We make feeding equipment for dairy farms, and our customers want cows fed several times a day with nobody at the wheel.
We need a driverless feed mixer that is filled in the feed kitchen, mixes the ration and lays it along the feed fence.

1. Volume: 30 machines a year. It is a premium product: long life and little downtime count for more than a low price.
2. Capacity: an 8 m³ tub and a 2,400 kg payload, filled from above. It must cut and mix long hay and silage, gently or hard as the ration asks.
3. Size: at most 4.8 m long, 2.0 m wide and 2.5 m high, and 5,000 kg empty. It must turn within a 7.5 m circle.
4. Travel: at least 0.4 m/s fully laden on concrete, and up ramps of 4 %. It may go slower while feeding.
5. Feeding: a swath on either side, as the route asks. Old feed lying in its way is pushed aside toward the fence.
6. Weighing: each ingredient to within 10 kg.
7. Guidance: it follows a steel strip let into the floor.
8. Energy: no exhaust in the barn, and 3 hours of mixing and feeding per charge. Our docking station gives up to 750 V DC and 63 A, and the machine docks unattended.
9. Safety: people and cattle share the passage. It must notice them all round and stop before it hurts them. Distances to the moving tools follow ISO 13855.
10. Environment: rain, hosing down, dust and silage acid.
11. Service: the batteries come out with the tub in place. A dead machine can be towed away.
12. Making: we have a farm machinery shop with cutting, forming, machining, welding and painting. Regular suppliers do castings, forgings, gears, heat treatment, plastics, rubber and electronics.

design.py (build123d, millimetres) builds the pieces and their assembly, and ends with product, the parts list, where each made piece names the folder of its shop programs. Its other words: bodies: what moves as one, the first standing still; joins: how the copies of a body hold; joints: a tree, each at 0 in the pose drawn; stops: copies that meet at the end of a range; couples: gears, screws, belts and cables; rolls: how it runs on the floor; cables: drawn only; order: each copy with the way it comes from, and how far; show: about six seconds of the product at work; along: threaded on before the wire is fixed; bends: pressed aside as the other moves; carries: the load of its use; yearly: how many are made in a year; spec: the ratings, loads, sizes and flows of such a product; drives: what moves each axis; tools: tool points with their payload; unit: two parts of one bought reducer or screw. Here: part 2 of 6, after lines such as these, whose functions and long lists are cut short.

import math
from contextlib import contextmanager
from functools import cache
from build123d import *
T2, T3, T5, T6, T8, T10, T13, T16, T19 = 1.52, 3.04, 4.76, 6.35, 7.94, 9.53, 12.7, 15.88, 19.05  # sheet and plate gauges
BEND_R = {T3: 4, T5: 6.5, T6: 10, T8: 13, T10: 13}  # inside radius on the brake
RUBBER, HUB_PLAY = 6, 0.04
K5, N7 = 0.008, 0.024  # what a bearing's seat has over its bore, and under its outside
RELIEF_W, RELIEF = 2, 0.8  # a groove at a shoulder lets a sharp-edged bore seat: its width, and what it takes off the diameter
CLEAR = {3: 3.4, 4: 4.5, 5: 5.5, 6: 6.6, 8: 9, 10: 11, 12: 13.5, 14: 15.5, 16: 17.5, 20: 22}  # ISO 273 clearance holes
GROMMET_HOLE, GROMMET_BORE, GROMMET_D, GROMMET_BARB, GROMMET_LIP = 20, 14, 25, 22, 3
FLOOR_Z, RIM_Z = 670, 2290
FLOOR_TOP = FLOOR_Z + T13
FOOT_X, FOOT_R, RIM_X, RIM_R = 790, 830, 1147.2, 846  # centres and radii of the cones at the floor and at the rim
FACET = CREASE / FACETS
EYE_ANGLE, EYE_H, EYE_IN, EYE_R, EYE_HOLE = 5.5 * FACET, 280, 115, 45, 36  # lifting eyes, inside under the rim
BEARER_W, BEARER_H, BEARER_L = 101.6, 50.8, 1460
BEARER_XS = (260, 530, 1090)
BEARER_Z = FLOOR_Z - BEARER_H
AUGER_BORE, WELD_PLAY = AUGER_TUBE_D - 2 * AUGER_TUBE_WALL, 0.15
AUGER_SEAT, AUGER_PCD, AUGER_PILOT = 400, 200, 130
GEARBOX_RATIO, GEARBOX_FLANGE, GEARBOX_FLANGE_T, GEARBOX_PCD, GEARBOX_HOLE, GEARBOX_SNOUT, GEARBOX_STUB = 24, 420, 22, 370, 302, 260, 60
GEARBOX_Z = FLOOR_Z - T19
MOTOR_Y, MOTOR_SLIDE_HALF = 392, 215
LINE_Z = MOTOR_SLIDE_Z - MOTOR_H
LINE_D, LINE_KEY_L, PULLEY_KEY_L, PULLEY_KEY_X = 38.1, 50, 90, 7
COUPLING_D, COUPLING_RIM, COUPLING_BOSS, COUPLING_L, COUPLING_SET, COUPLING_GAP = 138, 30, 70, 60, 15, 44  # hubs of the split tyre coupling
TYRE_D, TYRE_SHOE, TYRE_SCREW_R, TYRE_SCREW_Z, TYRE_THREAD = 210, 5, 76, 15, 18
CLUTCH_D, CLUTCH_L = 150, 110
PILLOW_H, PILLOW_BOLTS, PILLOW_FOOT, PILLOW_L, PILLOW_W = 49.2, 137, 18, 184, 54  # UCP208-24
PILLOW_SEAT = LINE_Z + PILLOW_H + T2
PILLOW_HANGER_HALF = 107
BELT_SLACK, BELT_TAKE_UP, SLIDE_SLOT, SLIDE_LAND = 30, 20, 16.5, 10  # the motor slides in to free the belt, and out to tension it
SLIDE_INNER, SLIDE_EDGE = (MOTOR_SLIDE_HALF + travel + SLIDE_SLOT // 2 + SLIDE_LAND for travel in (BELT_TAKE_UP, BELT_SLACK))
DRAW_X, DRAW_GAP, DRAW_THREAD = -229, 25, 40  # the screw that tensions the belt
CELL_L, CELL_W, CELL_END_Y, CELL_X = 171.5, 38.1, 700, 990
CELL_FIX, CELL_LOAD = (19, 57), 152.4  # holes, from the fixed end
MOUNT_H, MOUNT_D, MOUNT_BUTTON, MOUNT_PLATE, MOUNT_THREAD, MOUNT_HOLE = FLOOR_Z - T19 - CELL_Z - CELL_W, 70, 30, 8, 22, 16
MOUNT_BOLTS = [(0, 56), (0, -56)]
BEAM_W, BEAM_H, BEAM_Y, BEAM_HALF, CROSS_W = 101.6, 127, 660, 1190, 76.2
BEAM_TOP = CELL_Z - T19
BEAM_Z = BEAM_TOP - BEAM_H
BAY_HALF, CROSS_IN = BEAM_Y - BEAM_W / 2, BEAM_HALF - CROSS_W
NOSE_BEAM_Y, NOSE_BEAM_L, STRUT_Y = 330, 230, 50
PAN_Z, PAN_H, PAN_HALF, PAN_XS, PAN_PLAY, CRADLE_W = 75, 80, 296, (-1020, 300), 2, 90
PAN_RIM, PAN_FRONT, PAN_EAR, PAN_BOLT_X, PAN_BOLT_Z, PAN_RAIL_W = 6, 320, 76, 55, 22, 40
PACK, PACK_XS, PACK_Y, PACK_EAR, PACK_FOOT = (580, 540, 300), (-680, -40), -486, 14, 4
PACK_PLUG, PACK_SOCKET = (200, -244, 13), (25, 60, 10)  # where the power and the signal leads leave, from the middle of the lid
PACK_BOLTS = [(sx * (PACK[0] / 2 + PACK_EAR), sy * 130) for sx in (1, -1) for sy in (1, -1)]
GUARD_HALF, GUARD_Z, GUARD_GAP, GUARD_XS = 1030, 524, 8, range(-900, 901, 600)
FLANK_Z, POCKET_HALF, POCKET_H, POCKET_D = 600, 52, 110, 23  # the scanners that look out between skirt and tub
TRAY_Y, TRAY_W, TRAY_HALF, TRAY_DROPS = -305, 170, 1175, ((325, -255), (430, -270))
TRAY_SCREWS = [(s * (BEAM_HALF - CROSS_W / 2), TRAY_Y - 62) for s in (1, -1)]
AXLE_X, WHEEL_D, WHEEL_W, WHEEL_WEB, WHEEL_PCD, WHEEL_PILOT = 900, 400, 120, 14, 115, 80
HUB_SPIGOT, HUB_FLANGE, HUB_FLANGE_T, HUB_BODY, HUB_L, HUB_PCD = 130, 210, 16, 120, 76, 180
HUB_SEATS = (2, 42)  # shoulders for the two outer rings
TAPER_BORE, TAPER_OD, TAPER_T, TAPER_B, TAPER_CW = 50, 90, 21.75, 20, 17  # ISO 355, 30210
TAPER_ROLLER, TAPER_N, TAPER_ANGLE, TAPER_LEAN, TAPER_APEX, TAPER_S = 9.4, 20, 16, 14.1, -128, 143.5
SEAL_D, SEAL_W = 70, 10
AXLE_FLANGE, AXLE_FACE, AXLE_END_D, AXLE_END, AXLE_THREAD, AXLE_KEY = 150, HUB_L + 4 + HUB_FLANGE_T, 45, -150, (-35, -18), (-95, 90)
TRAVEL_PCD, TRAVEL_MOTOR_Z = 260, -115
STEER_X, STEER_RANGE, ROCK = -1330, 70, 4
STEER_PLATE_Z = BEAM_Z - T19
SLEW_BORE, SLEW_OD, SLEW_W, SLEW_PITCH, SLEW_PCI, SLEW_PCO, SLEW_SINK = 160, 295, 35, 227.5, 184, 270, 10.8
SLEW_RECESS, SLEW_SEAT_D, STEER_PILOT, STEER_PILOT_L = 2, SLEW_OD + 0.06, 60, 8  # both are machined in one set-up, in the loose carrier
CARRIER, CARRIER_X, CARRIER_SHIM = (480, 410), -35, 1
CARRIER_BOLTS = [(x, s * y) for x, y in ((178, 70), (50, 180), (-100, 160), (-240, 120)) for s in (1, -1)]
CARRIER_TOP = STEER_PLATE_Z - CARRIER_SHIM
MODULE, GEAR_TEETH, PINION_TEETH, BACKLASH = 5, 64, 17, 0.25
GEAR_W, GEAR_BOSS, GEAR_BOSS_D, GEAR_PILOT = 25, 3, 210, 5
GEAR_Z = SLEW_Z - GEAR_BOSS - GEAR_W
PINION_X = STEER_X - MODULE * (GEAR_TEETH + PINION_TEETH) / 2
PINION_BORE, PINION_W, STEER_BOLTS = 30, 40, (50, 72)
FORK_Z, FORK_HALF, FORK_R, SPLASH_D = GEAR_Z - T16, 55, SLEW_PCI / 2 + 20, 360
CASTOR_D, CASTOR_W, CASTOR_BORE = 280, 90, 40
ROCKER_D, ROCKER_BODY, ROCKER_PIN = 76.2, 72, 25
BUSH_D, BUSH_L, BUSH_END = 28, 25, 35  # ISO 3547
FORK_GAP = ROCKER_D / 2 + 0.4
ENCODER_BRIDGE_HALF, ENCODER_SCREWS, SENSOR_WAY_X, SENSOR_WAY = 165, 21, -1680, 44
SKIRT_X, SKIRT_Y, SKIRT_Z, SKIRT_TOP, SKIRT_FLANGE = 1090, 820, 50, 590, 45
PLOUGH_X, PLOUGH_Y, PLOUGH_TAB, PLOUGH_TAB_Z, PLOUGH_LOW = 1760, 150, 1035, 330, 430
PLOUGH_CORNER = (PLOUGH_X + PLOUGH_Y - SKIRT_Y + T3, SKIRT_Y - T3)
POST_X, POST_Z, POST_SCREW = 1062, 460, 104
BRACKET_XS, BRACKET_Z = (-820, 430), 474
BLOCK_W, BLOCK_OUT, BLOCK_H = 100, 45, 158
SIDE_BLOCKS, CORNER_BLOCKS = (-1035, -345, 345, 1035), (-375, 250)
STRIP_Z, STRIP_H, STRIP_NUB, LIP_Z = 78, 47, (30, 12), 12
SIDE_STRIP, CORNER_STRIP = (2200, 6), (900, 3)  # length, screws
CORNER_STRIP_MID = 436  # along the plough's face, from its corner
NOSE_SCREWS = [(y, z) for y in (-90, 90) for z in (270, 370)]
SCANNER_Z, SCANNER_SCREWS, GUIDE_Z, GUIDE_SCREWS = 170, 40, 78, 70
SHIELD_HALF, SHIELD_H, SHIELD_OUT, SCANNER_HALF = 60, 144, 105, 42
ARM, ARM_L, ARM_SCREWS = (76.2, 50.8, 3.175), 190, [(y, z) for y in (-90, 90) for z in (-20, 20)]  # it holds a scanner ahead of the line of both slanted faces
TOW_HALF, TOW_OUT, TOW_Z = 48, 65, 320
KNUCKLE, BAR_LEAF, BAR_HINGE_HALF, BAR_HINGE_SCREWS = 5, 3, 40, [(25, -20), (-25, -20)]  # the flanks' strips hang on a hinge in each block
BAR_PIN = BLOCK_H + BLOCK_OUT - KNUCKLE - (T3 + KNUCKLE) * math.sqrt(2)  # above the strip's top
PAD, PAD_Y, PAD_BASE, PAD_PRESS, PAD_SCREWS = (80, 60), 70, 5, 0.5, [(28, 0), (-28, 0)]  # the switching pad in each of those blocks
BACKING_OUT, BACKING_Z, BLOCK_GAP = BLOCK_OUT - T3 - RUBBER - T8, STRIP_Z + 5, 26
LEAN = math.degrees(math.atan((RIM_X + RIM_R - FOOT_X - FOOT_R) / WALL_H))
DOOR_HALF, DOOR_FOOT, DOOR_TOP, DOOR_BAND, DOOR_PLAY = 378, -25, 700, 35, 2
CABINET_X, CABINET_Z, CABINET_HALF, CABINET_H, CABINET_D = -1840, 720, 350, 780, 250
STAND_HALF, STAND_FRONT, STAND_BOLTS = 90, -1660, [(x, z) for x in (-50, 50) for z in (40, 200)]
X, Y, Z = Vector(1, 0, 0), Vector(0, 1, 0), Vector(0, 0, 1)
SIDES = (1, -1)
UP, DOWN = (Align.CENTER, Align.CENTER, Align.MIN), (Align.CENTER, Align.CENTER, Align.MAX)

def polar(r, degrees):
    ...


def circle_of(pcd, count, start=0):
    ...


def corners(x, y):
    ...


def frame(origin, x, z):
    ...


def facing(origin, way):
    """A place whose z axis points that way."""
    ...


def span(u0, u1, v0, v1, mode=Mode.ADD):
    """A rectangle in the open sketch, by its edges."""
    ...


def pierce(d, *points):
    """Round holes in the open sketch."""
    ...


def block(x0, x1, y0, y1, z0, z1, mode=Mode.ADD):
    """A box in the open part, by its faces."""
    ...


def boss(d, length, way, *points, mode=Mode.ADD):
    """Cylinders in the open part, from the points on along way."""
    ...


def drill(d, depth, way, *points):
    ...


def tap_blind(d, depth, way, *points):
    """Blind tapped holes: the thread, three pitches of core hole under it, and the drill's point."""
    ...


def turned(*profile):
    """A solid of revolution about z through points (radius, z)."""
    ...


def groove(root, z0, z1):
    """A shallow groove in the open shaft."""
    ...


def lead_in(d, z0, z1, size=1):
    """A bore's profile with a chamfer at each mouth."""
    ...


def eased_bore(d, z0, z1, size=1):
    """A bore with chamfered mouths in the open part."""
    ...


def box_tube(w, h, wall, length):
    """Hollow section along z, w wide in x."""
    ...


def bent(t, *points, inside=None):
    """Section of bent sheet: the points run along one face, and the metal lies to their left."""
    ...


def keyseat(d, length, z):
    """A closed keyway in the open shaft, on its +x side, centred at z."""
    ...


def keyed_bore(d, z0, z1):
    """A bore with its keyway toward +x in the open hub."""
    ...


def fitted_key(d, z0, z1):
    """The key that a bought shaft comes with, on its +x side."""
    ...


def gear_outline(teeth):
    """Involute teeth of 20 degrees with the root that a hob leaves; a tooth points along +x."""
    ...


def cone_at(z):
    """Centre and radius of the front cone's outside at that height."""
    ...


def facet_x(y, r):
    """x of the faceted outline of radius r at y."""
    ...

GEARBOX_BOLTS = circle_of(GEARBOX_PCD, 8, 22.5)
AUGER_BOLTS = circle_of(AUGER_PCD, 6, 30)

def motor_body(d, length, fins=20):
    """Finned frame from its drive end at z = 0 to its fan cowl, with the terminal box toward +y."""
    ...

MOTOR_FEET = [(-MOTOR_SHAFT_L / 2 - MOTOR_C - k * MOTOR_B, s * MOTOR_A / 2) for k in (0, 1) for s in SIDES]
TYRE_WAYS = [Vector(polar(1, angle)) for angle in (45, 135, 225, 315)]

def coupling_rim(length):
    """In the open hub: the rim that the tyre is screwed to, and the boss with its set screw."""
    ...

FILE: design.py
def make_overload_clutch():
    """It cuts out at 400 Nm and goes in again by itself at a crawl: 9.1 kNm at the auger, over the 6 of mixing and under the gearbox's 12; the stalled motor gives 540 Nm."""
    with BuildPart() as clutch:
        boss(CLUTCH_D, CLUTCH_L - 2 * COUPLING_RIM, Z, (0, 0, COUPLING_RIM))
        coupling_rim(CLUTCH_L)
    return clutch.part


def make_coupling_tyre():
    """One half, on +y, about the middle of the gap: a urethane arch on two steel shoes. It takes up 2 of offset and 3 degrees between line shaft and gearbox."""
    seat, top, gap = COUPLING_D / 2, TYRE_D / 2, COUPLING_GAP / 2
    outside = [(seat, gap + COUPLING_RIM - 2), (seat + TYRE_SHOE, gap + COUPLING_RIM - 2), (seat + TYRE_SHOE, gap + 2), (top - 10, gap + 2), (top, gap - 10)]
    hollow = [(top - 8, gap - 13), (top - 13, gap - 5), (seat, gap - 5)]
    with BuildPart() as half:
        add(turned(*outside, *[(r, -z) for r, z in outside[::-1]], *[(r, -z) for r, z in hollow[::-1]], *hollow))
        block(-top, top, -top, 1, -CLUTCH_L, CLUTCH_L, mode=Mode.SUBTRACT)
        for way in TYRE_WAYS[:2]:
            seats = [way * TYRE_SCREW_R + Z * s * (gap + TYRE_SCREW_Z) for s in SIDES]
            boss(18, TYRE_SHOE, -way, *seats)
            drill(CLEAR[8], 2 * TYRE_SHOE, -way, *seats)
    return half.part


PILLOW_RING, PILLOW_SET = 52, 23


def make_pillow_block():
    """About its shaft, with the foot toward +y."""
    with BuildPart() as housing:
        with BuildSketch():
            Circle(PILLOW_H - 0.5)
            Polygon((-54, PILLOW_H), (-46, 0), (46, 0), (54, PILLOW_H), align=None)
        extrude(amount=17.5, both=True)
        block(-PILLOW_L / 2, PILLOW_L / 2, PILLOW_H - PILLOW_FOOT, PILLOW_H, -PILLOW_W / 2, PILLOW_W / 2)
        drill(PILLOW_RING + 0.1, 60, Z, (0, 0, -30))
        Cylinder(33.05, 12.1, mode=Mode.SUBTRACT)  # ball track
        with BuildSketch(Plane.XZ.offset(-PILLOW_H)):
            with GridLocations(PILLOW_BOLTS, 0, 2, 1):
                SlotOverall(21, 17)
        extrude(amount=PILLOW_FOOT, mode=Mode.SUBTRACT)
    return housing.part


def make_pillow_ring():
    with BuildPart() as ring:
        boss(PILLOW_RING, 49.2, Z, (0, 0, -19))
        Cylinder(33, 12)  # the row of balls
        drill(LINE_D + 0.02, 60, Z, (0, 0, -25))
        drill(8, PILLOW_RING / 2, X, (-PILLOW_RING / 2, 0, PILLOW_SET))
    return ring.part


def make_pillow_hanger():
    """Its holes are wide, so that the pillow block can be set sideways."""
    half, height = PILLOW_HANGER_HALF, BEARER_Z - PILLOW_SEAT
    with BuildPart() as hanger:
        with BuildSketch():
            add(bent(T10, (-half, height), (-half, 0), (half, 0), (half, height)))
        extrude(amount=38, both=True)
        drill(CLEAR[16], T10, Y, *[(s * PILLOW_BOLTS / 2, 0, 0) for s in SIDES])
    return hanger.part


def make_pillow_shim():
    """Its gauge is picked at assembly, to bring the shaft within the couplings' reach of both gearboxes."""
    with BuildPart() as shim:
        with BuildSketch():
            RectangleRounded(PILLOW_W, PILLOW_L, 5)
            pierce(CLEAR[16], *[(0, s * PILLOW_BOLTS / 2) for s in SIDES])
        extrude(amount=T2)
    return shim.part


def make_motor_rail():
    with BuildPart() as rail:
        with BuildSketch():
            RectangleRounded(70, 2 * MOTOR_SLIDE_HALF + 60, 6)
            pierce(16, (0, MOTOR_SLIDE_HALF), (0, -MOTOR_SLIDE_HALF))
        extrude(amount=T19)
    return rail.part


SLIDE_BOLTS = [(-x, s * MOTOR_SLIDE_HALF) for x in BEARER_XS[:2] for s in SIDES]


def make_motor_slide():
    """The draw screw in its edge pulls it along its slots, to tension the belt."""
    with BuildPart() as slide:
        with BuildSketch() as plate:
            span(-BEARER_XS[1] - 35, MOTOR_FEET[0][0] + 35, -SLIDE_INNER, SLIDE_EDGE)
            fillet(plate.vertices(), 12)
            with Locations(*[(x, y + (BELT_SLACK - BELT_TAKE_UP) / 2) for x, y in SLIDE_BOLTS]):
                SlotCenterToCenter(BELT_SLACK + BELT_TAKE_UP, SLIDE_SLOT, rotation=90, mode=Mode.SUBTRACT)
            pierce(CLEAR[12], *MOTOR_FEET)
        extrude(amount=T13)
        tap_blind(8, DRAW_THREAD, -Y, (DRAW_X, SLIDE_EDGE, T13 / 2))
    return slide.part


def make_draw_lug():
    """About the draw screw."""
    with BuildPart() as lug:
        with BuildSketch() as plate:
            span(-50, 16, -16, T13 / 2 + T19)
            fillet(plate.vertices().group_by(Axis.Y)[0], 8)
            pierce(CLEAR[8], (0, 0))
        extrude(amount=T13)
    return lug.part


GEARBOX_IN, GEARBOX_OUT, GEARBOX_SPINDLE = LINE_Z - GEARBOX_Z, FLOOR_TOP + AUGER_SEAT - GEARBOX_Z, 90


def make_gearbox():
    """Bevel and planetary stages under the flange, the auger's bearings in the tower; the input lies toward -x."""
    with BuildPart() as housing:
        add(turned((0, GEARBOX_IN - 88), (110, GEARBOX_IN - 88), (135, GEARBOX_IN - 60), (135, -150), (155, -140), (155, -GEARBOX_FLANGE_T), (GEARBOX_FLANGE / 2, -GEARBOX_FLANGE_T), (GEARBOX_FLANGE / 2, 0),
                   (GEARBOX_HOLE / 2 - 0.5, 0), (GEARBOX_HOLE / 2 - 0.5, 40), (105, GEARBOX_OUT - 70), (105, GEARBOX_OUT - 41), (0, GEARBOX_OUT - 41)))
        boss(90, GEARBOX_SNOUT, -X, (0, 0, GEARBOX_IN))
        drill(GEARBOX_SPINDLE + 0.2, 800, Z, (0, 0, GEARBOX_IN - 50))
        drill(221, 62, Z, (0, 0, -111))  # room of the planet carrier
        drill(LINE_D + 0.2, GEARBOX_SNOUT, -X, (0, 0, GEARBOX_IN))
        drill(61, 21, -X, (-89.5, 0, GEARBOX_IN))  # room of the bevel pinion
        drill(CLEAR[16], GEARBOX_FLANGE_T, -Z, *GEARBOX_BOLTS)
    return housing.part


def make_gearbox_output():
    r = GEARBOX_SPINDLE / 2
    with BuildPart() as output:
        add(turned((0, GEARBOX_IN - 45), (r, GEARBOX_IN - 45), (r, -110), (110, -110), (110, -50), (r, -50), (r, GEARBOX_OUT - 40), (125, GEARBOX_OUT - 40), (125, GEARBOX_OUT),
                   (AUGER_PILOT / 2, GEARBOX_OUT), (AUGER_PILOT / 2, GEARBOX_OUT + 9), (AUGER_PILOT / 2 - 1, GEARBOX_OUT + 10), (0, GEARBOX_OUT + 10)))
        drill(20, 36, -Z, *[(x, y, GEARBOX_OUT) for x, y in AUGER_BOLTS])
    return output.part


def make_gearbox_input():
    """Along z from the auger's axis."""
    end, inner = GEARBOX_SNOUT + GEARBOX_STUB, GEARBOX_SPINDLE / 2 + 1
    with BuildPart() as shaft:
        add(turned((0, inner), (LINE_D / 2, inner), (LINE_D / 2, 90), (30, 90), (30, 110), (LINE_D / 2, 110), (LINE_D / 2, end - 1), (LINE_D / 2 - 1, end), (0, end)))
        fitted_key(LINE_D, end - 4 - LINE_KEY_L, end - 4)
    return shaft.part


# ================================================================ chassis
def make_side_beam():
    with BuildPart() as beam:
        add(box_tube(BEAM_W, BEAM_H, T6, 2 * BEAM_HALF))
        drill(6, T6, -X, *[(BEAM_W / 2, GUARD_Z - BEAM_Z - BEAM_H / 2, BEAM_HALF + x) for x in GUARD_XS])
    return beam.part


def make_cross_beam():
    with BuildPart() as beam:
        add(box_tube(CROSS_W, BEAM_H, T6, 2 * BAY_HALF))
        drill(6, T6, Y, (0, -BEAM_H / 2, BAY_HALF + TRAY_SCREWS[0][1]))
    return beam.part


def make_nose_beam():
    with BuildPart() as beam:
        add(box_tube(CROSS_W, BEAM_H, T6, NOSE_BEAM_L))
    return beam.part


def make_cell_pad():
    """About the load cell's fixed end, which runs along +y."""
    with BuildPart() as pad:
        with BuildSketch() as plate:
            span(-36, 36, -5, CELL_FIX[1] + 24)
            fillet(plate.vertices(), 6)
            pierce(16, *[(0, y) for y in CELL_FIX])
        extrude(amount=T19)
    return pad.part


CELL_POCKET = 104


def make_load_cell():
    with BuildPart() as cell:
        block(-CELL_W / 2, CELL_W / 2, 0, CELL_L, 0, CELL_W)
        boss(26, CELL_W + 4, X, (-CELL_W / 2 - 2, CELL_POCKET, CELL_W / 2))  # lids of the gauge pocket, with the cable's outlet
        drill(16.5, CELL_W, Z, *[(0, y, 0) for y in (*CELL_FIX, CELL_LOAD)])
    return cell.part


def make_load_mount():
    """Its button stands on the cell's free end. The rubber lets the tub tilt, grow and settle without bending the cell; the wide holes take up the weldments' errors."""
    r = MOUNT_D / 2
    with BuildPart() as mount:
        add(turned((0, 0), (MOUNT_BUTTON / 2, 0), (MOUNT_BUTTON / 2, 6), (r, 6), (r, 6 + MOUNT_PLATE), (r - 3, 6 + MOUNT_PLATE), (r - 3, MOUNT_H - MOUNT_PLATE), (0, MOUNT_H - MOUNT_PLATE)))
        with BuildSketch(Plane.XY.offset(MOUNT_H)):
            RectangleRounded(MOUNT_D, 2 * MOUNT_BOLTS[0][1] + 40, 12)
            pierce(MOUNT_HOLE, *MOUNT_BOLTS)
        extrude(amount=-MOUNT_PLATE)
        drill(16, MOUNT_THREAD, Z, (0, 0, 0))
    return mount.part


HUB_BOLTS, TRAVEL_BOLTS, WHEEL_BOLTS = circle_of(HUB_PCD, 6), circle_of(TRAVEL_PCD, 4, 45), circle_of(WHEEL_PCD, 6)
TOOLING_HOLES = [(-120, 0), (120, 0), (-230, 260), (170, 260)]  # they hold the plate on the mill


def make_wheel_hanger():
    """About the axle."""
    r, top, front = 152, BEAM_TOP - 14 - WHEEL_D / 2, CROSS_IN - AXLE_X
    with BuildPart() as hanger:
        with BuildSketch():
            Circle(r)
            Polygon((-r, 0), (r, 0), (front, BEAM_Z - WHEEL_D / 2), (front, top), (-280, top), (-280, BEAM_Z - WHEEL_D / 2), align=None)
            pierce(HUB_SPIGOT, (0, 0))
            pierce(12, *HUB_BOLTS)
            pierce(CLEAR[12], *TRAVEL_BOLTS)
            pierce(CLEAR[6], *TOOLING_HOLES)
        extrude(amount=T19)
    return hanger.part


SLEW_OUTER_BOLTS, SLEW_INNER_BOLTS, STEER_FEET = circle_of(SLEW_PCO, 12, 15), circle_of(SLEW_PCI, 12), corners(*STEER_BOLTS)
SLEW_WAY, STEER_TOOLING = SLEW_PITCH + 15, [(x, s * y) for x, y in ((140, 160), (-180, 170)) for s in SIDES]


def tow_eye(root):
    """In the open sketch: a tongue from x = root back through the plough's nose at x = 0, for a 4.75 t shackle."""
    span(-TOW_OUT, root, -TOW_HALF, TOW_HALF)
    with Locations((-TOW_OUT, 0)):
        Circle(TOW_HALF)
    pierce(EYE_HOLE, (-TOW_OUT, 0))


def make_steering_plate():
    """About the steering axis. It is used as welded: the gearmotor stands in its window, and its tail is the rear towing and lashing eye."""
    half, nose = NOSE_BEAM_Y + CROSS_W / 2 + 8, T3 - PLOUGH_X - STEER_X
    outline = [(-CROSS_IN - 8 - STEER_X, half), (-BEAM_HALF - NOSE_BEAM_L - STEER_X, half), (nose, 125)]
    with BuildSketch() as tail:
        tow_eye(T3)
    with BuildPart() as plate:
        with BuildSketch():
            Polygon(*outline, *[(x, -y) for x, y in outline[::-1]], align=None)
            with Locations((nose - T3, 0)):
                add(tail.sketch)
            with Locations((PINION_X - STEER_X + 9, 0)):
                RectangleRounded(152, 2 * STEER_BOLTS[1] + 34, 8, mode=Mode.SUBTRACT)
            pierce(80, (0, 0))
            pierce(12, *CARRIER_BOLTS)
            pierce(SENSOR_WAY, (SENSOR_WAY_X - STEER_X, 0))
            pierce(8, (0, ENCODER_BRIDGE_HALF), (0, -ENCODER_BRIDGE_HALF))
        extrude(amount=T19)
    return plate.part


def make_steering_carrier():
    """About the steering axis. The recess seats and centres the slewing ring, and the bore the gearmotor. It is bolted under the steering plate, on shims whose gauges are picked so that it stays flat."""
    with BuildPart() as carrier:
        with BuildSketch():
            with Locations((CARRIER_X, 0)):
                RectangleRounded(*CARRIER, 60)
            pierce(SLEW_WAY, (0, 0))
            pierce(10, *SLEW_OUTER_BOLTS)
            pierce(STEER_PILOT, (PINION_X - STEER_X, 0))
            pierce(CLEAR[12], *CARRIER_BOLTS)
            pierce(CLEAR[6], *STEER_TOOLING)
            pierce(CLEAR[8], *[(PINION_X - STEER_X + x, y) for x, y in STEER_FEET])
        extrude(amount=T19)
        drill(SLEW_SEAT_D, SLEW_RECESS, Z, (0, 0, 0))
    return carrier.part


def make_carrier_shim():
    return washer(13, 24, CARRIER_SHIM)


def make_tow_eye():
    """For towing and lashing; it is welded on the front nose plate, in line with the struts."""
    with BuildPart() as eye:
        with BuildSketch():
            tow_eye(T3)
        extrude(amount=T19)
    return eye.part


def make_nose_plate():
    with BuildPart() as plate:
        with BuildSketch():
            span(-115, 115, SCANNER_Z - 45, STEER_PLATE_Z)
            pierce(8, *NOSE_SCREWS, *[(y, SCANNER_Z + z) for y, z in ARM_SCREWS])
            pierce(GROMMET_D + 5, (0, SCANNER_Z))
        extrude(amount=T10)
    return plate.part


def make_nose_strut():
    nose = PLOUGH_X - T3 - T10
    with BuildPart() as strut:
        with BuildSketch():
            Polygon((BEAM_HALF - 60, BEAM_Z), (BEAM_HALF - 60, 350), (nose, 280), (nose, 380), (1370, 420), (1250, BEAM_TOP - 14), (BEAM_HALF, BEAM_TOP - 14), (BEAM_HALF, BEAM_Z), align=None)
        extrude(amount=T10)
    return strut.part


PAN_FOOT, PAN_MID = PAN_Z - PAN_RIM, PAN_Z + PAN_H / 2
PAN_FACE = PACK_Y - PAN_FRONT + T8  # where the drawer's ears meet their lugs


def make_pan_cradle():
    """Two of these hang between the side beams; their outriggers carry the battery drawer."""
    foot, top, inner, low = PAN_Z + 10, BEAM_TOP - 14, BAY_HALF - CRADLE_W, PAN_FOOT - T19
    with BuildPart() as cradle:
        with BuildSketch() as plate:
            span(-BAY_HALF, BAY_HALF, foot, top)
            span(-inner, inner, foot + CRADLE_W, top, mode=Mode.SUBTRACT)
            fillet(plate.vertices().filter_by_position(Axis.Y, 0, BEAM_Z), 25)
            Polygon((PAN_FACE + 8, low), (PACK_Y + PAN_HALF + 10, low), (PACK_Y + PAN_HALF + 80, foot), (-inner, foot + 40), (-inner, BEAM_Z), (-BEAM_Y - 30, BEAM_Z), (PAN_FACE + 8, foot + CRADLE_W), align=None)
        extrude(amount=T13)
    return cradle.part


def make_pan_rail():
    with BuildPart() as rail:
        with BuildSketch():
            span(0, PAN_RAIL_W, -PAN_HALF, PAN_HALF)
        extrude(amount=-T13)
    return rail.part


def make_pan_lug():
    """About the middle between its screws; it is welded on by the edge toward -x."""
    with BuildPart() as lug:
        with BuildSketch():
            span(T8 + PAN_PLAY + T13 - PAN_BOLT_X, PAN_EAR - PAN_BOLT_X, -PAN_H / 2, PAN_H / 2)
            pierce(10, (0, PAN_BOLT_Z), (0, -PAN_BOLT_Z))
        extrude(amount=T19 / 2, both=True)
    return lug.part


def make_battery_pan():
    """A drawer: with the skirt's side off and four bolts out, it is drawn out under the side beam with both packs, on to roller skates."""
    with BuildPart() as pan:
        with BuildSketch(Plane.YZ.offset(PAN_XS[0] + PAN_PLAY + T8)):
            add(bent(T8, (-PAN_HALF, PAN_H), (-PAN_HALF, 0), (PAN_HALF, 0), (PAN_HALF, PAN_H)))
        extrude(amount=PAN_XS[1] - PAN_XS[0] - 2 * (PAN_PLAY + T8))
        drill(8, T8, Z, *[(at + x, y, 0) for at in PACK_XS for x, y in PACK_BOLTS])
        drill(40, T8, Z, *[(at, 0, 0) for at in PACK_XS])  # drains
    return pan.part


def make_pan_end():
    """It closes the pan at x = 0, runs on the rail, and is bolted on by its ear."""
    with BuildPart() as end:
        with BuildSketch():
            add(bent(T8, (0, PAN_HALF + PAN_RIM), (0, -PAN_FRONT), (PAN_EAR, -PAN_FRONT)))
        extrude(amount=PAN_H / 2 + PAN_RIM, both=True)
        drill(CLEAR[10], T8, Y, *[(PAN_BOLT_X, -PAN_FRONT, s * PAN_BOLT_Z) for s in SIDES])
    return end.part


def make_gap_guard():
    """Keeps arms out of the gap under the tub without touching what is weighed; it is notched round the bearers and the scanner."""
    top, notch = FLOOR_Z - GUARD_GAP, BEARER_W / 2 + GUARD_GAP
    with BuildPart() as guard:
        with BuildSketch():
            span(-GUARD_HALF, GUARD_HALF, GUARD_Z - 12, top)
            for x in (s * x for s in SIDES for x in BEARER_XS[:2]):
                span(x - notch, x + notch, BEARER_Z - GUARD_GAP, top, mode=Mode.SUBTRACT)
            span(4 - POCKET_HALF, POCKET_HALF - 4, FLANK_Z - POCKET_H / 2, top, mode=Mode.SUBTRACT)
            pierce(CLEAR[6], *[(x, GUARD_Z) for x in GUARD_XS])
        extrude(amount=T3)
    return guard.part


def scanner_holes(t):
    """For a scanner's two screws and its lead, in the open sheet from z = 0 up."""
    drill(CLEAR[5], t, Z, (0, SCANNER_SCREWS), (0, -SCANNER_SCREWS))
    drill(16, t, Z, (0, 0))


def make_scanner_pocket():
    """Sinks a scanner into the gap guard, out of the way of feed and hooves; its back lies on z = 0."""
    half, reach = POCKET_HALF + T3, POCKET_D + T3
    with BuildPart() as pocket:
        with BuildSketch(Plane.XZ):
            add(bent(T3, (-half, reach), (-half, 0), (half, 0), (half, reach)))
        extrude(amount=POCKET_H / 2, both=True)
        scanner_holes(T3)
    return pocket.part


def make_battery_pack():
    long, wide, high = PACK
    with BuildPart() as pack:
        Box(long, wide, high, align=UP)
        fillet(pack.edges().filter_by(Axis.Z), 15)
        with Locations((0, 0, high - 25)):
            Box(long + 6, wide + 6, 5)  # the lid's seam
        Box(long + 4 * PACK_EAR, wide - 60, PACK_FOOT, align=UP)
        for s in SIDES:  # high-voltage plugs
            block(s * (PACK_PLUG[0] - 70), s * PACK_PLUG[0], PACK_PLUG[1] - 18, PACK_PLUG[1] + 18, high, high + 2 * PACK_PLUG[2])
        block(-PACK_SOCKET[0], PACK_SOCKET[0], PACK_SOCKET[1] - 12, PACK_SOCKET[1] + 12, high, high + 2 * PACK_SOCKET[2])  # signal plugs, in and out
        drill(CLEAR[8], PACK_FOOT, Z, *PACK_BOLTS)
    return pack.part


def make_cable_tray():
    with BuildPart() as tray:
        with BuildSketch(Plane.YZ):
            add(bent(T3, (TRAY_Y - TRAY_W / 2, 22), (TRAY_Y - TRAY_W / 2, 0), (TRAY_Y + TRAY_W / 2, 0), (TRAY_Y + TRAY_W / 2, 22)))
        extrude(amount=TRAY_HALF, both=True)
        drill(CLEAR[6], T3, Z, *TRAY_SCREWS)
        drill(GROMMET_HOLE, T3, Z, *TRAY_DROPS)
    return tray.part


def make_stand_cheek():
    back, top = CABINET_X - CABINET_D + 20, CABINET_Z - T6
    with BuildPart() as cheek:
        with BuildSketch():
            Polygon((back, top), (back, top - 35), (-1735, SKIRT_TOP + 45), (-1735, BEAM_Z), (-1610, BEAM_Z), (-1610, 580), (STAND_FRONT - 10, top), align=None)
        extrude(amount=T6)
    return cheek.part


def make_stand_top():
    """About the middle of the cabinet's back."""
    with BuildPart() as top:
        with BuildSketch() as plate:
            span(10 - CABINET_D, STAND_FRONT - CABINET_X, -STAND_HALF - 8, STAND_HALF + 8)
            fillet(plate.vertices(), 8)
            pierce(CLEAR[8], *[(-z, x) for x, z in STAND_BOLTS])
        extrude(amount=-T6)
    return top.part


# ================================================================ drive wheels: z points outward from the hanger's outer face
HUB_BORE = TAPER_OD - N7
HUB_OUTSIDE = [(HUB_SPIGOT / 2 - 1, -T19 + 0.5), (HUB_SPIGOT / 2 - 0.04, -T19 + 1.5), (HUB_SPIGOT / 2 - 0.04, 0), (HUB_FLANGE / 2 - 1, 0), (HUB_FLANGE / 2, 1), (HUB_FLANGE / 2, HUB_FLANGE_T), (HUB_BODY / 2, HUB_FLANGE_T), (HUB_BODY / 2, HUB_L - 1), (HUB_BODY / 2 - 1, HUB_L)]
HUB_INSIDE = [(TAPER_OD / 2 + 1, -T19 + 0.5), (HUB_BORE / 2, -T19 + 1.5), (HUB_BORE / 2, HUB_SEATS[0]), (40, HUB_SEATS[0]), (40, HUB_SEATS[1]), (HUB_BORE / 2, HUB_SEATS[1]), (HUB_BORE / 2, HUB_L - 1), (TAPER_OD / 2 + 1, HUB_L)]


def make_hub_housing():
    with BuildPart() as housing:
        add(turned(*HUB_OUTSIDE, *HUB_INSIDE[::-1]))
        groove(HUB_SPIGOT - RELIEF, -RELIEF_W, 0)
        drill(CLEAR[12], HUB_FLANGE_T, Z, *HUB_BOLTS)
    return housing.part


TAPER_SEAT = TAPER_BORE + 0.012  # k6
AXLE_PROFILE = [(AXLE_END_D / 2 - 1, AXLE_END), (AXLE_END_D / 2, AXLE_END + 1), (AXLE_END_D / 2, AXLE_THREAD[0] - 1), (TAPER_BORE / 2 - 1, AXLE_THREAD[0] - 1), (TAPER_BORE / 2, AXLE_THREAD[0]), (TAPER_BORE / 2, AXLE_THREAD[1]),
                (TAPER_SEAT / 2, AXLE_THREAD[1] + 1), (TAPER_SEAT / 2, HUB_SEATS[1] + TAPER_T),
                (SEAL_D / 2 - 2, HUB_SEATS[1] + TAPER_T), (SEAL_D / 2, HUB_SEATS[1] + TAPER_T + 3), (SEAL_D / 2, AXLE_FACE - HUB_FLANGE_T), (AXLE_FLANGE / 2, AXLE_FACE - HUB_FLANGE_T), (AXLE_FLANGE / 2, AXLE_FACE - 1), (AXLE_FLANGE / 2 - 1, AXLE_FACE),
                (WHEEL_PILOT / 2, AXLE_FACE), (WHEEL_PILOT / 2, AXLE_FACE + 11), (WHEEL_PILOT / 2 - 1, AXLE_FACE + 12)]


def make_wheel_axle():
    """The bearing seats and the seal's track are ground; the centre hole stays."""
    with BuildPart() as axle:
        add(turned((0, AXLE_END + 5), (2.9, AXLE_END), *AXLE_PROFILE, (0, AXLE_PROFILE[-1][1])))
        drill(16, HUB_FLANGE_T, -Z, *[(x, y, AXLE_FACE) for x, y in WHEEL_BOLTS])
        keyseat(AXLE_END_D, AXLE_KEY[1], AXLE_KEY[0])
    return axle.part


def make_taper_outer_ring():
    slope = math.tan(math.radians(TAPER_ANGLE))
    with BuildPart() as ring:
        Cylinder(TAPER_OD / 2, TAPER_CW, align=UP)
        fillet(ring.edges().filter_by(GeomType.CIRCLE).sort_by(Axis.Z)[0], 1.5)
        Cone(0.04 - TAPER_APEX * slope, 0.04 + (TAPER_CW - TAPER_APEX) * slope, TAPER_CW, align=UP, mode=Mode.SUBTRACT)
    return ring.part


def make_taper_inner_ring():
    half = math.radians(TAPER_ANGLE - TAPER_LEAN)  # the rollers' own taper
    slope, long = math.tan(math.radians(TAPER_LEAN) - half), 0.68 * TAPER_B
    front, low, high = TAPER_T - TAPER_B, TAPER_T - 0.87 * TAPER_B, TAPER_T - 0.19 * TAPER_B
    r_low, r_high = ((z - TAPER_APEX) * slope + 0.3 for z in (low, high))
    with BuildPart() as ring:
        add(turned((TAPER_BORE / 2, front), (r_low + 0.12 * TAPER_ROLLER, front), (r_low + 0.12 * TAPER_ROLLER, low), (r_low, low), (r_high, high), (r_high + 0.35 * TAPER_ROLLER, high), (r_high + 0.35 * TAPER_ROLLER, TAPER_T), (TAPER_BORE / 2 + 1.5, TAPER_T), (TAPER_BORE / 2, TAPER_T - 1.5)))
        with Locations(*[Rot(0, 0, 360 * k / TAPER_N) * Pos(0, 0, TAPER_APEX) * Rot(0, TAPER_LEAN, 0) * Pos(0, 0, TAPER_S) for k in range(TAPER_N)]):
            Cone((TAPER_S - long / 2) * math.tan(half), (TAPER_S + long / 2) * math.tan(half), long)
    return ring.part


def make_shaft_seal(bore=SEAL_D, outside=TAPER_OD, width=SEAL_W):
    """The air side lies on z = 0."""
    section = [(9.3, 0), (10, 1), (10, 9), (9.3, 10), (7.6, 10), (7.2, 2.8), (3, 2.8), (3, 9.5), (2.3, 9.5), (0, 7.2), (2, 2.8), (2.2, 0)]  # in tenths of its depth and width
    return turned(*[(bore / 2 + r * (outside - bore) / 20, z * width / 10) for r, z in section])


LOCK_NUT_H = 11


def make_lock_nut():
    with BuildPart() as nut:
        add(turned((TAPER_BORE / 2, 0), (30.5, 0), (35, 3), (35, LOCK_NUT_H), (TAPER_BORE / 2, LOCK_NUT_H)))
        with PolarLocations(35, 4):
            Box(5, 6, 3 * LOCK_NUT_H, mode=Mode.SUBTRACT)
    return nut.part

def tyre(d, width, tread):
    return turned((d / 2 - tread, -width / 2), (d / 2 - 6, -width / 2), (d / 2, 6 - width / 2), (d / 2, width / 2 - 6), (d / 2 - 6, width / 2), (d / 2 - tread, width / 2))


def make_drive_wheel():
    """Its web seats on z = 0."""
    with BuildPart() as wheel:
        with Locations((0, 0, -5)):
            add(tyre(WHEEL_D, WHEEL_W, 42))
        Cylinder(WHEEL_D / 2 - 40, WHEEL_WEB, align=UP)
        eased_bore(WHEEL_PILOT + 0.2, 0, WHEEL_WEB)
        drill(CLEAR[16], WHEEL_WEB, Z, *WHEEL_BOLTS)
    return wheel.part


TRAVEL_MOTOR_D, TRAVEL_MOTOR_L, TRAVEL_NECK, TRAVEL_BACK = 176, 410, 130, -190


def make_travel_gearmotor():
    """The lever that lifts its brake for towing points outward, and is reached with the skirt's side off."""
    lever = -TRAVEL_NECK - 0.72 * TRAVEL_MOTOR_L
    with BuildPart() as case:
        block(-110, 110, -100, 100, TRAVEL_BACK, -T19 - 18)
        fillet(case.edges().filter_by(Axis.Z), 35)
        boss(TRAVEL_PCD + 30, 18, -Z, (0, 0, -T19))
        boss(130, TRAVEL_NECK, -X, (0, 0, TRAVEL_MOTOR_Z))
        with Locations(frame((-TRAVEL_NECK, 0, TRAVEL_MOTOR_Z), Y, -X)):
            add(motor_body(TRAVEL_MOTOR_D, TRAVEL_MOTOR_L))
        boss(10, 170, Z, (lever, 0, TRAVEL_MOTOR_Z))
        boss(22, 50, Z, (lever, 0, TRAVEL_MOTOR_Z + 140))
        drill(140, 18, -Z, (0, 0, -T19))
        drill(65.2, -TRAVEL_BACK, -Z, (0, 0, 0))
        drill(121, 41, -Z, (0, 0, -94.5))  # room of the bevel wheel
        drill(12, 18, -Z, *[(x, y, -T19) for x, y in TRAVEL_BOLTS])
    return case.part


def make_travel_output():
    with BuildPart() as hollow:
        boss(65, -TRAVEL_BACK - 38, -Z, (0, 0, -38))
        boss(120, 40, -Z, (0, 0, -95))
        keyed_bore(AXLE_END_D, TRAVEL_BACK, -38)
    return hollow.part


# ================================================================ steering
def slew_track():
    return SLEW_PITCH / 2, 9.9, SLEW_W / 2


def make_slewing_outer_ring():
    """Its counterbores open toward +z."""
    r, v, mid = slew_track()
    with BuildPart() as ring:
        add(turned((r + 0.25, 0), (SLEW_OD / 2, 0), (SLEW_OD / 2, SLEW_W), (r + 0.25, SLEW_W), (r + 0.25, mid + v), (r + 0.25 + v, mid), (r + 0.25, mid - v)))
        with Locations(*[(x, y, SLEW_W) for x, y in SLEW_OUTER_BOLTS]):
            CounterBoreHole(CLEAR[10] / 2, 8.75, SLEW_SINK)
    return ring.part


def make_slewing_inner_ring():
    r, v, mid = slew_track()
    with BuildPart() as ring:
        add(turned((0, 0), (r - 0.25, 0), (r - 0.25, mid - v), (r, mid - v), (r + v, mid), (r, mid + v), (r - 0.25, mid + v), (r - 0.25, SLEW_W), (0, SLEW_W)))
        eased_bore(SLEW_BORE, 0, SLEW_W)
        drill(10, SLEW_W, Z, *SLEW_INNER_BOLTS)
    return ring.part


GEAR_TOP, MAGNET_THREAD = GEAR_W + GEAR_BOSS + GEAR_PILOT, 14
GEAR_STEPS = [(GEAR_BOSS_D / 2, GEAR_W), (GEAR_BOSS_D / 2, GEAR_W + GEAR_BOSS), (SLEW_BORE / 2 - 0.04, GEAR_W + GEAR_BOSS), (SLEW_BORE / 2 - 0.04, GEAR_TOP - 1), (SLEW_BORE / 2 - 1, GEAR_TOP)]


def make_steering_gear():
    """Its teeth and the pinion's are induction-hardened; its pilot and the pinion's bore are ground afterwards."""
    with BuildPart() as gear:
        with BuildSketch():
            add(gear_outline(GEAR_TEETH))
        extrude(amount=GEAR_W)
        add(turned((0, GEAR_W), *GEAR_STEPS, (0, GEAR_TOP)))
        drill(CLEAR[10], GEAR_TOP, Z, *SLEW_INNER_BOLTS)
        tap_blind(8, MAGNET_THREAD, -Z, (0, 0, GEAR_TOP))
    return gear.part


def make_steering_pinion():
    with BuildPart() as pinion:
        with BuildSketch():
            add(gear_outline(PINION_TEETH))
        extrude(amount=PINION_W)
        eased_bore(PINION_BORE + HUB_PLAY, 0, PINION_W)
        keyed_bore(PINION_BORE, 0, PINION_W)
    return pinion.part


PINION_Z = GEAR_Z - 1.5
STEER_CASE_H, STEER_MOTOR_D, STEER_MOTOR_L, STEER_MOTOR_AT = 135, 138, 213, (40, 72, 96)  # frame 71


def make_steering_gearmotor():
    """It stands on z = 0, about its output. Without power it is wound by the hexagon under the cap on its fan cowl."""
    with BuildPart() as case:
        block(-62, 80, -58, 58, 0, STEER_CASE_H)
        block(-62, 62, -STEER_BOLTS[1] - 12, STEER_BOLTS[1] + 12, 0, 14)
        boss(76, STEER_MOTOR_AT[1], Y, (STEER_MOTOR_AT[0], 0, STEER_MOTOR_AT[2]))
        with Locations(frame(STEER_MOTOR_AT, -X, Y)):
            add(motor_body(STEER_MOTOR_D, STEER_MOTOR_L))
            Cylinder(13, STEER_MOTOR_L + 22, align=UP)
        add(turned((0, 0), (STEER_PILOT / 2 - 0.02, 0), (STEER_PILOT / 2 - 0.02, 1 - STEER_PILOT_L), (STEER_PILOT / 2 - 1, -STEER_PILOT_L), (0, -STEER_PILOT_L)))
        drill(38.2, 80 + STEER_PILOT_L, Z, (0, 0, -STEER_PILOT_L))
        drill(71, 31, Z, (0, 0, 39.5))  # room of the worm wheel
        drill(8, 14, Z, *STEER_FEET)
    return case.part


def make_steering_output():
    end = PINION_Z - CARRIER_TOP
    with BuildPart() as shaft:
        add(turned((0, end + 0.5), (PINION_BORE / 2 - 1, end + 0.5), (PINION_BORE / 2, end + 1.5), (PINION_BORE / 2, end + PINION_W), (19, end + PINION_W), (19, 40), (35, 40), (35, 70), (19, 70), (19, 78), (0, 78)))
        fitted_key(PINION_BORE, end + 3, end + PINION_W - 2)
        drill(12, 28, Z, (0, 0, end))
    return shaft.part


def make_fork_plate():
    with BuildPart() as plate:
        with BuildSketch():
            Circle(FORK_R)
            pierce(CLEAR[10], *SLEW_INNER_BOLTS)
        extrude(amount=T16)
    return plate.part


def make_splash_disc():
    """Keeps what the tyres throw out of the greased teeth."""
    with BuildPart() as disc:
        with BuildSketch():
            Circle(SPLASH_D / 2)
            pierce(2 * (FORK_R + WELD_PLAY), (0, 0))
        extrude(amount=T3)
    return disc.part


def make_fork_cheek():
    """About the rocker pin."""
    with BuildPart() as cheek:
        with BuildSketch():
            Circle(FORK_HALF)
            span(-FORK_HALF, FORK_HALF, 0, FORK_Z - CASTOR_D / 2)
            pierce(ROCKER_PIN, (0, 0))
        extrude(amount=T19)
    return cheek.part


def make_fork_web():
    """Ties the cheeks, and stops the rocker at each end of its swing."""
    tilt = math.radians(ROCK)
    foot = ROCKER_D / 2 / math.cos(tilt) + FORK_HALF * math.tan(tilt)
    with BuildPart() as web:
        with BuildSketch():
            span(-FORK_GAP, FORK_GAP, foot, FORK_Z - CASTOR_D / 2)
        extrude(amount=T19)
    return web.part


ROCKER_HALF, ROCKER_THREAD = ROCKER_BODY + CASTOR_W, 32
ROCKER_END = [(ROCKER_D / 2, ROCKER_BODY - 2), (ROCKER_D / 2 - 2, ROCKER_BODY), (CASTOR_BORE / 2 - 0.01, ROCKER_BODY), (CASTOR_BORE / 2 - 0.01, ROCKER_HALF - 1.5), (CASTOR_BORE / 2 - 1, ROCKER_HALF - 0.5)]


def make_rocker_axle():
    end = ROCKER_END[-1][1]
    with BuildPart() as axle:
        add(turned((0, -end), *[(r, -z) for r, z in ROCKER_END[::-1]], *ROCKER_END, (0, end)))
        for s in SIDES:
            tap_blind(16, ROCKER_THREAD, Z * -s, (0, 0, s * end))
        drill(BUSH_D, 2 * ROCKER_D, X, (-ROCKER_D, 0, 0))
    return axle.part


def make_rocker_bush():
    with BuildPart() as bush:
        add(turned((BUSH_D / 2 - 0.35, 0), (BUSH_D / 2 + 0.01, 1), (BUSH_D / 2 + 0.01, BUSH_L - 1), (BUSH_D / 2 - 0.35, BUSH_L), *lead_in(ROCKER_PIN, 0, BUSH_L, 0.3)[::-1]))
    return bush.part


FORK_W = 2 * (FORK_GAP + T19)
PIN_L, PIN_THREAD = FORK_W - 0.5, 22  # short of the fork's width, so that its screw clamps it
PIN_PROFILE = [(16.5, -6), (17.4, -5), (17.4, 0), (ROCKER_PIN / 2 - 0.03, 0), (ROCKER_PIN / 2 - 0.03, PIN_L - 1), (ROCKER_PIN / 2 - 1, PIN_L)]


def make_rocker_pin():
    with BuildPart() as pin:
        add(turned((0, -6), *PIN_PROFILE, (0, PIN_L)))
        groove(ROCKER_PIN - RELIEF, 0, RELIEF_W)
        tap_blind(12, PIN_THREAD, -Z, (0, 0, PIN_L))
    return pin.part


def make_steered_wheel():
    with BuildPart() as wheel:
        add(tyre(CASTOR_D, CASTOR_W - 6, 34))
        Cylinder(CASTOR_D / 2 - 30, 14)
        Cylinder(48, CASTOR_W - 6)
        Cylinder(27.05, CASTOR_W, mode=Mode.SUBTRACT)
        with Locations((0, 0, -30), (0, 0, 30)):
            Cylinder(33.05, 10.1, mode=Mode.SUBTRACT)  # ball tracks
    return wheel.part


def make_wheel_sleeve():
    """The inner rings of the wheel's two bearings with their spacer."""
    with BuildPart() as sleeve:
        Cylinder(27, CASTOR_W)
        with Locations((0, 0, -30), (0, 0, 30)):
            Cylinder(33, 10)
        eased_bore(CASTOR_BORE, -CASTOR_W / 2, CASTOR_W / 2)
    return sleeve.part


def make_encoder_bridge():
    with BuildPart() as bridge:
        with BuildSketch():
            RectangleRounded(64, 2 * ENCODER_BRIDGE_HALF + 30, 10)
            pierce(CLEAR[8], (0, ENCODER_BRIDGE_HALF), (0, -ENCODER_BRIDGE_HALF))
            pierce(CLEAR[4], (0, ENCODER_SCREWS), (0, -ENCODER_SCREWS))
            pierce(14, (0, 0))
        extrude(amount=T5)
    return bridge.part


def make_steering_encoder():
    with BuildPart() as encoder:
        Cylinder(29, BEAM_Z - GEAR_Z - GEAR_TOP - 10, align=DOWN)
        drill(4, 10, -Z, (0, ENCODER_SCREWS), (0, -ENCODER_SCREWS))
    return encoder.part


def make_encoder_magnet():
    with BuildPart() as magnet:
        with BuildSketch():
            RegularPolygon(8.5, 6, major_radius=False)
        extrude(amount=8)
        Cylinder(4, 10, align=DOWN)
    return magnet.part


# ================================================================ skirt
def make_skirt_side():
    """Its outer face lies on y = 0 and looks to -y."""
    with BuildPart() as side:
        with BuildSketch(Plane.YZ):
            add(bent(T3, (SKIRT_FLANGE, SKIRT_TOP), (0, SKIRT_TOP), (0, SKIRT_Z)))
        extrude(amount=SKIRT_X, both=True)
        drill(CLEAR[8], T3, Y, *[(x, 0, z) for x, z in SKIRT_SCREWS])
        drill(CLEAR[5], T3, Y, *[(x + u, 0, PAD_Z) for x in SIDE_BLOCKS for u, _ in PAD_SCREWS])
        drill(16, T3, Y, *[(x, 0, PAD_Z) for x in SIDE_BLOCKS])
    return side.part


POST_SCREWS = [(sx * POST_X, POST_Z + s * POST_SCREW) for sx in SIDES for s in SIDES]
SKIRT_SCREWS = POST_SCREWS + [(x, BRACKET_Z) for x in BRACKET_XS]
BAR_PIN_Z, PAD_Z = (STRIP_Z + STRIP_H + y for y in (BAR_PIN, PAD_Y))


def plough_face(side):
    """On the middle of the strip of a slanted face, at the ground: y points up, z points out."""
    along, out = Vector(1, -side, 0).normalized(), Vector(1, side, 0).normalized()
    return frame(Vector(PLOUGH_CORNER[0], side * PLOUGH_CORNER[1]) + along * CORNER_STRIP_MID, along * -side, out)


def plough(top_flanges):
    """Its tabs end above the battery drawer's ears and bolts."""
    half = [(PLOUGH_TAB, -PLOUGH_CORNER[1]), (PLOUGH_CORNER[0], -PLOUGH_CORNER[1]), (PLOUGH_X, -PLOUGH_Y)]
    top = SKIRT_TOP - BEND_R[T3] - T3 - 1
    with BuildPart() as nose:
        with BuildSketch(Plane.XY.offset(SKIRT_Z)):
            add(bent(T3, *half, *[(x, -y) for x, y in half[::-1]]))
        extrude(amount=top - SKIRT_Z)
        if top_flanges:
            for s in SIDES:
                with BuildSketch(Plane(plough_face(s) * Rot(0, 90, 0))):
                    add(bent(T3, (SKIRT_FLANGE, SKIRT_TOP), (0, SKIRT_TOP), (0, top - 20)))
                extrude(amount=CORNER_STRIP_MID - 70, both=True)
            crank = -PINION_X - STEER_MOTOR_AT[0]
            drill(44, T3, Y - X, (crank, crank - PLOUGH_X - PLOUGH_Y, CARRIER_TOP + STEER_MOTOR_AT[2]))  # way of the steering's hand crank
        else:  # cut down under the conveyor
            for s in SIDES:
                with BuildSketch(Plane(plough_face(s)), mode=Mode.PRIVATE) as notch:
                    Polygon((s * 215, top), (s * 45, PLOUGH_LOW), (-s * 600, PLOUGH_LOW), (-s * 600, top), align=None)
                extrude(notch.sketch, amount=-2 * T3, mode=Mode.SUBTRACT)
            block(PLOUGH_X - 30, PLOUGH_X, -PLOUGH_Y - 30, PLOUGH_Y + 30, PLOUGH_LOW, top, mode=Mode.SUBTRACT)
        for s in SIDES:
            with Locations(plough_face(s)):
                block(s * (CORNER_STRIP_MID - 5), s * (CORNER_STRIP_MID + 100), 0, PLOUGH_TAB_Z, -100, T3, mode=Mode.SUBTRACT)
            drill(CLEAR[8], T3, Y * -s, *[(x, s * PLOUGH_CORNER[1], z) for x, z in POST_SCREWS[:2]])
        with BuildSketch(Plane.YZ.offset(PLOUGH_X)):  # way of the towing eye
            with Locations((0, (STEER_PLATE_Z if top_flanges else TOW_Z) + T19 / 2)):
                RectangleRounded(2 * TOW_HALF + 20, T19 + 20, 6)
        extrude(amount=-T3, mode=Mode.SUBTRACT)
        drill(CLEAR[8], T3, -X, *[(PLOUGH_X, y, z) for y, z in NOSE_SCREWS], *[(PLOUGH_X, y, SCANNER_Z + z) for y, z in ARM_SCREWS])
        drill(CLEAR[5], T3, -X, *[(PLOUGH_X, s * GUIDE_SCREWS, GUIDE_Z) for s in SIDES])
        drill(GROMMET_HOLE, T3, -X, (PLOUGH_X, 0, SCANNER_Z))
    return nose.part


def make_front_plough():
    return plough(False)


def make_rear_plough():
    return plough(True)


def make_skirt_post():
    """Its tapped face lies on y = 0, about the screws; the leg runs along +y to the beam."""
    reach = SKIRT_Y - 2 * T3 - BEAM_Y - BEAM_W / 2
    with BuildPart() as post:
        with BuildSketch():
            add(bent(T8, (-45, reach), (-45, 0), (18, 0)))
        extrude(amount=32, both=True)
        block(-18, 18, 0, T8, -POST_SCREW - 13, POST_SCREW + 13)
        drill(8, T8, Y, (0, 0, POST_SCREW), (0, 0, -POST_SCREW))
    return post.part


def make_skirt_bracket():
    reach = SKIRT_Y - T3 - BEAM_Y - BEAM_W / 2
    with BuildPart() as bracket:
        with BuildSketch():
            add(bent(T8, (-45, reach), (-45, 0), (22, 0)))
        extrude(amount=32, both=True)
        drill(8, T8, Y, (0, 0, 0))
    return bracket.part


@cache
def make_strip_block():
    """Stands on the skirt, which lies on z = 0; y points up from the top of the strip."""
    half, flat = BLOCK_W / 2, BLOCK_W / 2 - BEND_R[T3] - T3
    ridge = BLOCK_H + BLOCK_OUT
    with BuildPart() as cover:
        with BuildSketch(Plane.XZ):
            add(bent(T3, (half, 0), (half, BLOCK_OUT), (-half, BLOCK_OUT), (-half, 0)))
        extrude(amount=-(BLOCK_H - 7))
        for s in SIDES:
            with BuildSketch(Plane.ZY.offset(s * (half - T3 / 2))):
                Polygon((0, BLOCK_H - 7), (BLOCK_OUT - 8, BLOCK_H - 7), (BLOCK_OUT - 8, BLOCK_H + 3), (0, ridge - 5), align=None)
            extrude(amount=T3 / 2, both=True)
        with BuildSketch(Plane.ZY):
            add(bent(T3, (BLOCK_OUT, BLOCK_H - 7), (BLOCK_OUT, BLOCK_H), (T3 * math.sqrt(0.5), ridge - T3 * math.sqrt(0.5))))
        extrude(amount=flat - 1, both=True)
        with BuildSketch(frame((0, BLOCK_H, BLOCK_OUT), X, Y + Z)):
            span(-half, half, 10, BLOCK_OUT * math.sqrt(2) - T3)
        extrude(amount=-T3)
    return cover.part


BAR_SLOPE = Rot(-45, 0, 0)  # about the hinge's pin, on to the block's sloping top
BAR_SWING = math.degrees(math.atan2(BACKING_OUT - KNUCKLE, BAR_PIN_Z - BACKING_Z) + math.asin(KNUCKLE / math.hypot(BACKING_OUT - KNUCKLE, BAR_PIN_Z - BACKING_Z)))


def make_swing_block():
    """On the flanks the blocks hang by their tops, and their sides are cut back: the strip gives 26, until its backing meets the skirt."""
    ridge = BLOCK_H + BLOCK_OUT - 5
    with BuildPart() as cover:
        add(make_strip_block())
        for s in SIDES:
            with BuildSketch(Plane.ZY.offset(s * (BLOCK_W - T3) / 2)):
                Polygon((0, 0), (BLOCK_GAP, 0), (2, ridge - 2), (0, ridge), align=None)
            extrude(amount=T3 / 2, both=True, mode=Mode.SUBTRACT)
        with Locations(Pos(0, BAR_PIN, KNUCKLE) * BAR_SLOPE):
            drill(CLEAR[5], T3, Z, *[(*at, KNUCKLE) for at in BAR_HINGE_SCREWS])
    return cover.part


def make_bar_hinge_base():
    """About its pin, which runs along x."""
    with BuildPart() as base:
        block(-BAR_HINGE_HALF, BAR_HINGE_HALF, -32, -KNUCKLE, -KNUCKLE, BAR_LEAF - KNUCKLE)
        for s in SIDES:
            boss(2 * KNUCKLE - 1, BAR_HINGE_HALF / 2, X * s, (s * BAR_HINGE_HALF / 2, 0, 0))
            block(s * BAR_HINGE_HALF / 2, s * BAR_HINGE_HALF, -KNUCKLE, 0, -KNUCKLE, BAR_LEAF - KNUCKLE)
        boss(4, 2 * BAR_HINGE_HALF, X, (-BAR_HINGE_HALF, 0, 0))
    return base.part


def make_bar_hinge_leaf():
    half = BAR_HINGE_HALF / 2 - 0.2
    with BuildPart() as leaf:
        block(-BAR_HINGE_HALF, BAR_HINGE_HALF, -32, -KNUCKLE, KNUCKLE - BAR_LEAF, KNUCKLE)
        block(-half, half, -KNUCKLE, 0, KNUCKLE - BAR_LEAF, KNUCKLE)
        boss(2 * KNUCKLE - 1, 2 * half, X, (-half, 0, 0))
        drill(4.1, 2 * half, X, (-half, 0, 0))
        drill(5, BAR_LEAF, -Z, *[(*at, KNUCKLE) for at in BAR_HINGE_SCREWS])
    return leaf.part


def make_pad_base():
    with BuildPart() as base:
        Box(*PAD, PAD_BASE, align=UP)
        drill(5, PAD_BASE, Z, *PAD_SCREWS)
    return base.part


def make_pad_foam():
    """Drawn free. It holds the strip out, and trips within 4 at 50 N: 6 and some 40 N at the strip, which leaves 20 to stop in."""
    with BuildPart() as foam:
        block(-PAD[0] / 2, PAD[0] / 2, -PAD[1] / 2, PAD[1] / 2, PAD_BASE, BLOCK_OUT - T3 + PAD_PRESS)
        fillet(foam.edges().group_by(Axis.Z)[-1], 5)
    return foam.part


def strip_screws(size):
    length, count = size
    return [((k - (count - 1) / 2) * length / count, STRIP_Z + STRIP_H / 2) for k in range(count)]


def strip(size, foot, head, t, hole):
    with BuildPart() as bar:
        with BuildSketch():
            span(-size[0] / 2, size[0] / 2, foot, head)
            pierce(hole, *strip_screws(size))
        extrude(amount=t)
    return bar.part


def make_side_strip():
    with BuildPart() as bar:
        add(strip(SIDE_STRIP, STRIP_Z, STRIP_Z + STRIP_H, T3, CLEAR[8]))
        with BuildSketch():
            with Locations(*[(x, STRIP_Z) for x in SIDE_BLOCKS]):
                RectangleRounded(STRIP_NUB[0], 2 * STRIP_NUB[1], 5)
        extrude(amount=T3)
    return bar.part


def make_corner_strip():
    return strip(CORNER_STRIP, STRIP_Z, STRIP_Z + STRIP_H, T3, CLEAR[8])


def make_side_lip():
    return strip(SIDE_STRIP, LIP_Z, STRIP_Z + STRIP_H - 5, RUBBER, CLEAR[8])


def make_corner_lip():
    return strip(CORNER_STRIP, LIP_Z, STRIP_Z + STRIP_H - 5, RUBBER, CLEAR[8])


def make_side_backing():
    return strip(SIDE_STRIP, BACKING_Z, STRIP_Z + STRIP_H - 5, T8, 8)


def make_corner_backing():
    return strip(CORNER_STRIP, BACKING_Z, STRIP_Z + STRIP_H - 5, T8, 8)


def make_scanner():
    """Its back lies on z = 0, y points up."""
    with BuildPart() as scanner:
        block(-SCANNER_HALF, SCANNER_HALF, 2, 52, 0, 40)
        boss(2 * SCANNER_HALF, 50, Y, (0, 2, SCANNER_HALF))
        with BuildSketch(Plane.XZ.offset(-2)):  # the column in its blind sector
            Polygon((-SCANNER_HALF, 0), (SCANNER_HALF, 0), (7, 40), (-7, 40), align=None)
        extrude(amount=54)
        with Locations(facing((0, 2, 48), -Y)):
            Cone(36, 28, 40, align=UP)  # optics hood
        drill(5, 10, Z, (0, SCANNER_SCREWS), (0, -SCANNER_SCREWS))
    return scanner.part


def make_scanner_shield():
    """Roof and sole for a scanner on a plough's nose, waisted to the blind sector in its plane; its back lies on z = 0"""
    half = SHIELD_H / 2
    with BuildPart() as shield:
        with BuildSketch(Plane.YZ):
            add(bent(T5, (-half, SHIELD_OUT), (-half, 0), (half, 0), (half, SHIELD_OUT)))
        extrude(amount=SHIELD_HALF, both=True)
        fillet(shield.edges().filter_by(Axis.Y).group_by(Axis.Z)[-1], 40)
        for s in SIDES:
            block(s * SCANNER_HALF, s * SHIELD_HALF, -42, 6, 0, T5, mode=Mode.SUBTRACT)
        scanner_holes(T5)
    return shield.part


def make_scanner_arm():
    with BuildPart() as arm:
        add(box_tube(*ARM, ARM_L))
    return arm.part


def make_arm_flange():
    """It is bolted through the plough to the nose plate."""
    with BuildPart() as flange:
        with BuildSketch():
            RectangleRounded(216, 70, 8)
            pierce(CLEAR[8], *ARM_SCREWS)
            pierce(GROMMET_D + 5, (0, 0))
        extrude(amount=T8)
    return flange.part


def make_strip_sensor():
    with BuildPart() as sensor:
        block(-95, 95, -22, 22, 0, 45)
        fillet(sensor.edges().filter_by(Axis.Z), 5)
        drill(5, 10, Z, (GUIDE_SCREWS, 0), (-GUIDE_SCREWS, 0))
    return sensor.part


# ================================================================ door: x is n, z is s
DOOR = Pos(FOOT_X + FOOT_R, 0, FLOOR_TOP) * Rot(0, LEAN, 0)
COS_LEAN = math.cos(math.radians(LEAN))


def wall_n(y, s):
    r = cone_at(FLOOR_TOP + s * COS_LEAN)[1]
    return (facet_x(y, r) - r) * COS_LEAN


DOOR_FOLDS = [((x - RIM_R) * COS_LEAN + DOOR_PLAY, y) for x, y in (polar(RIM_R, k * FACET) for k in range(5))]
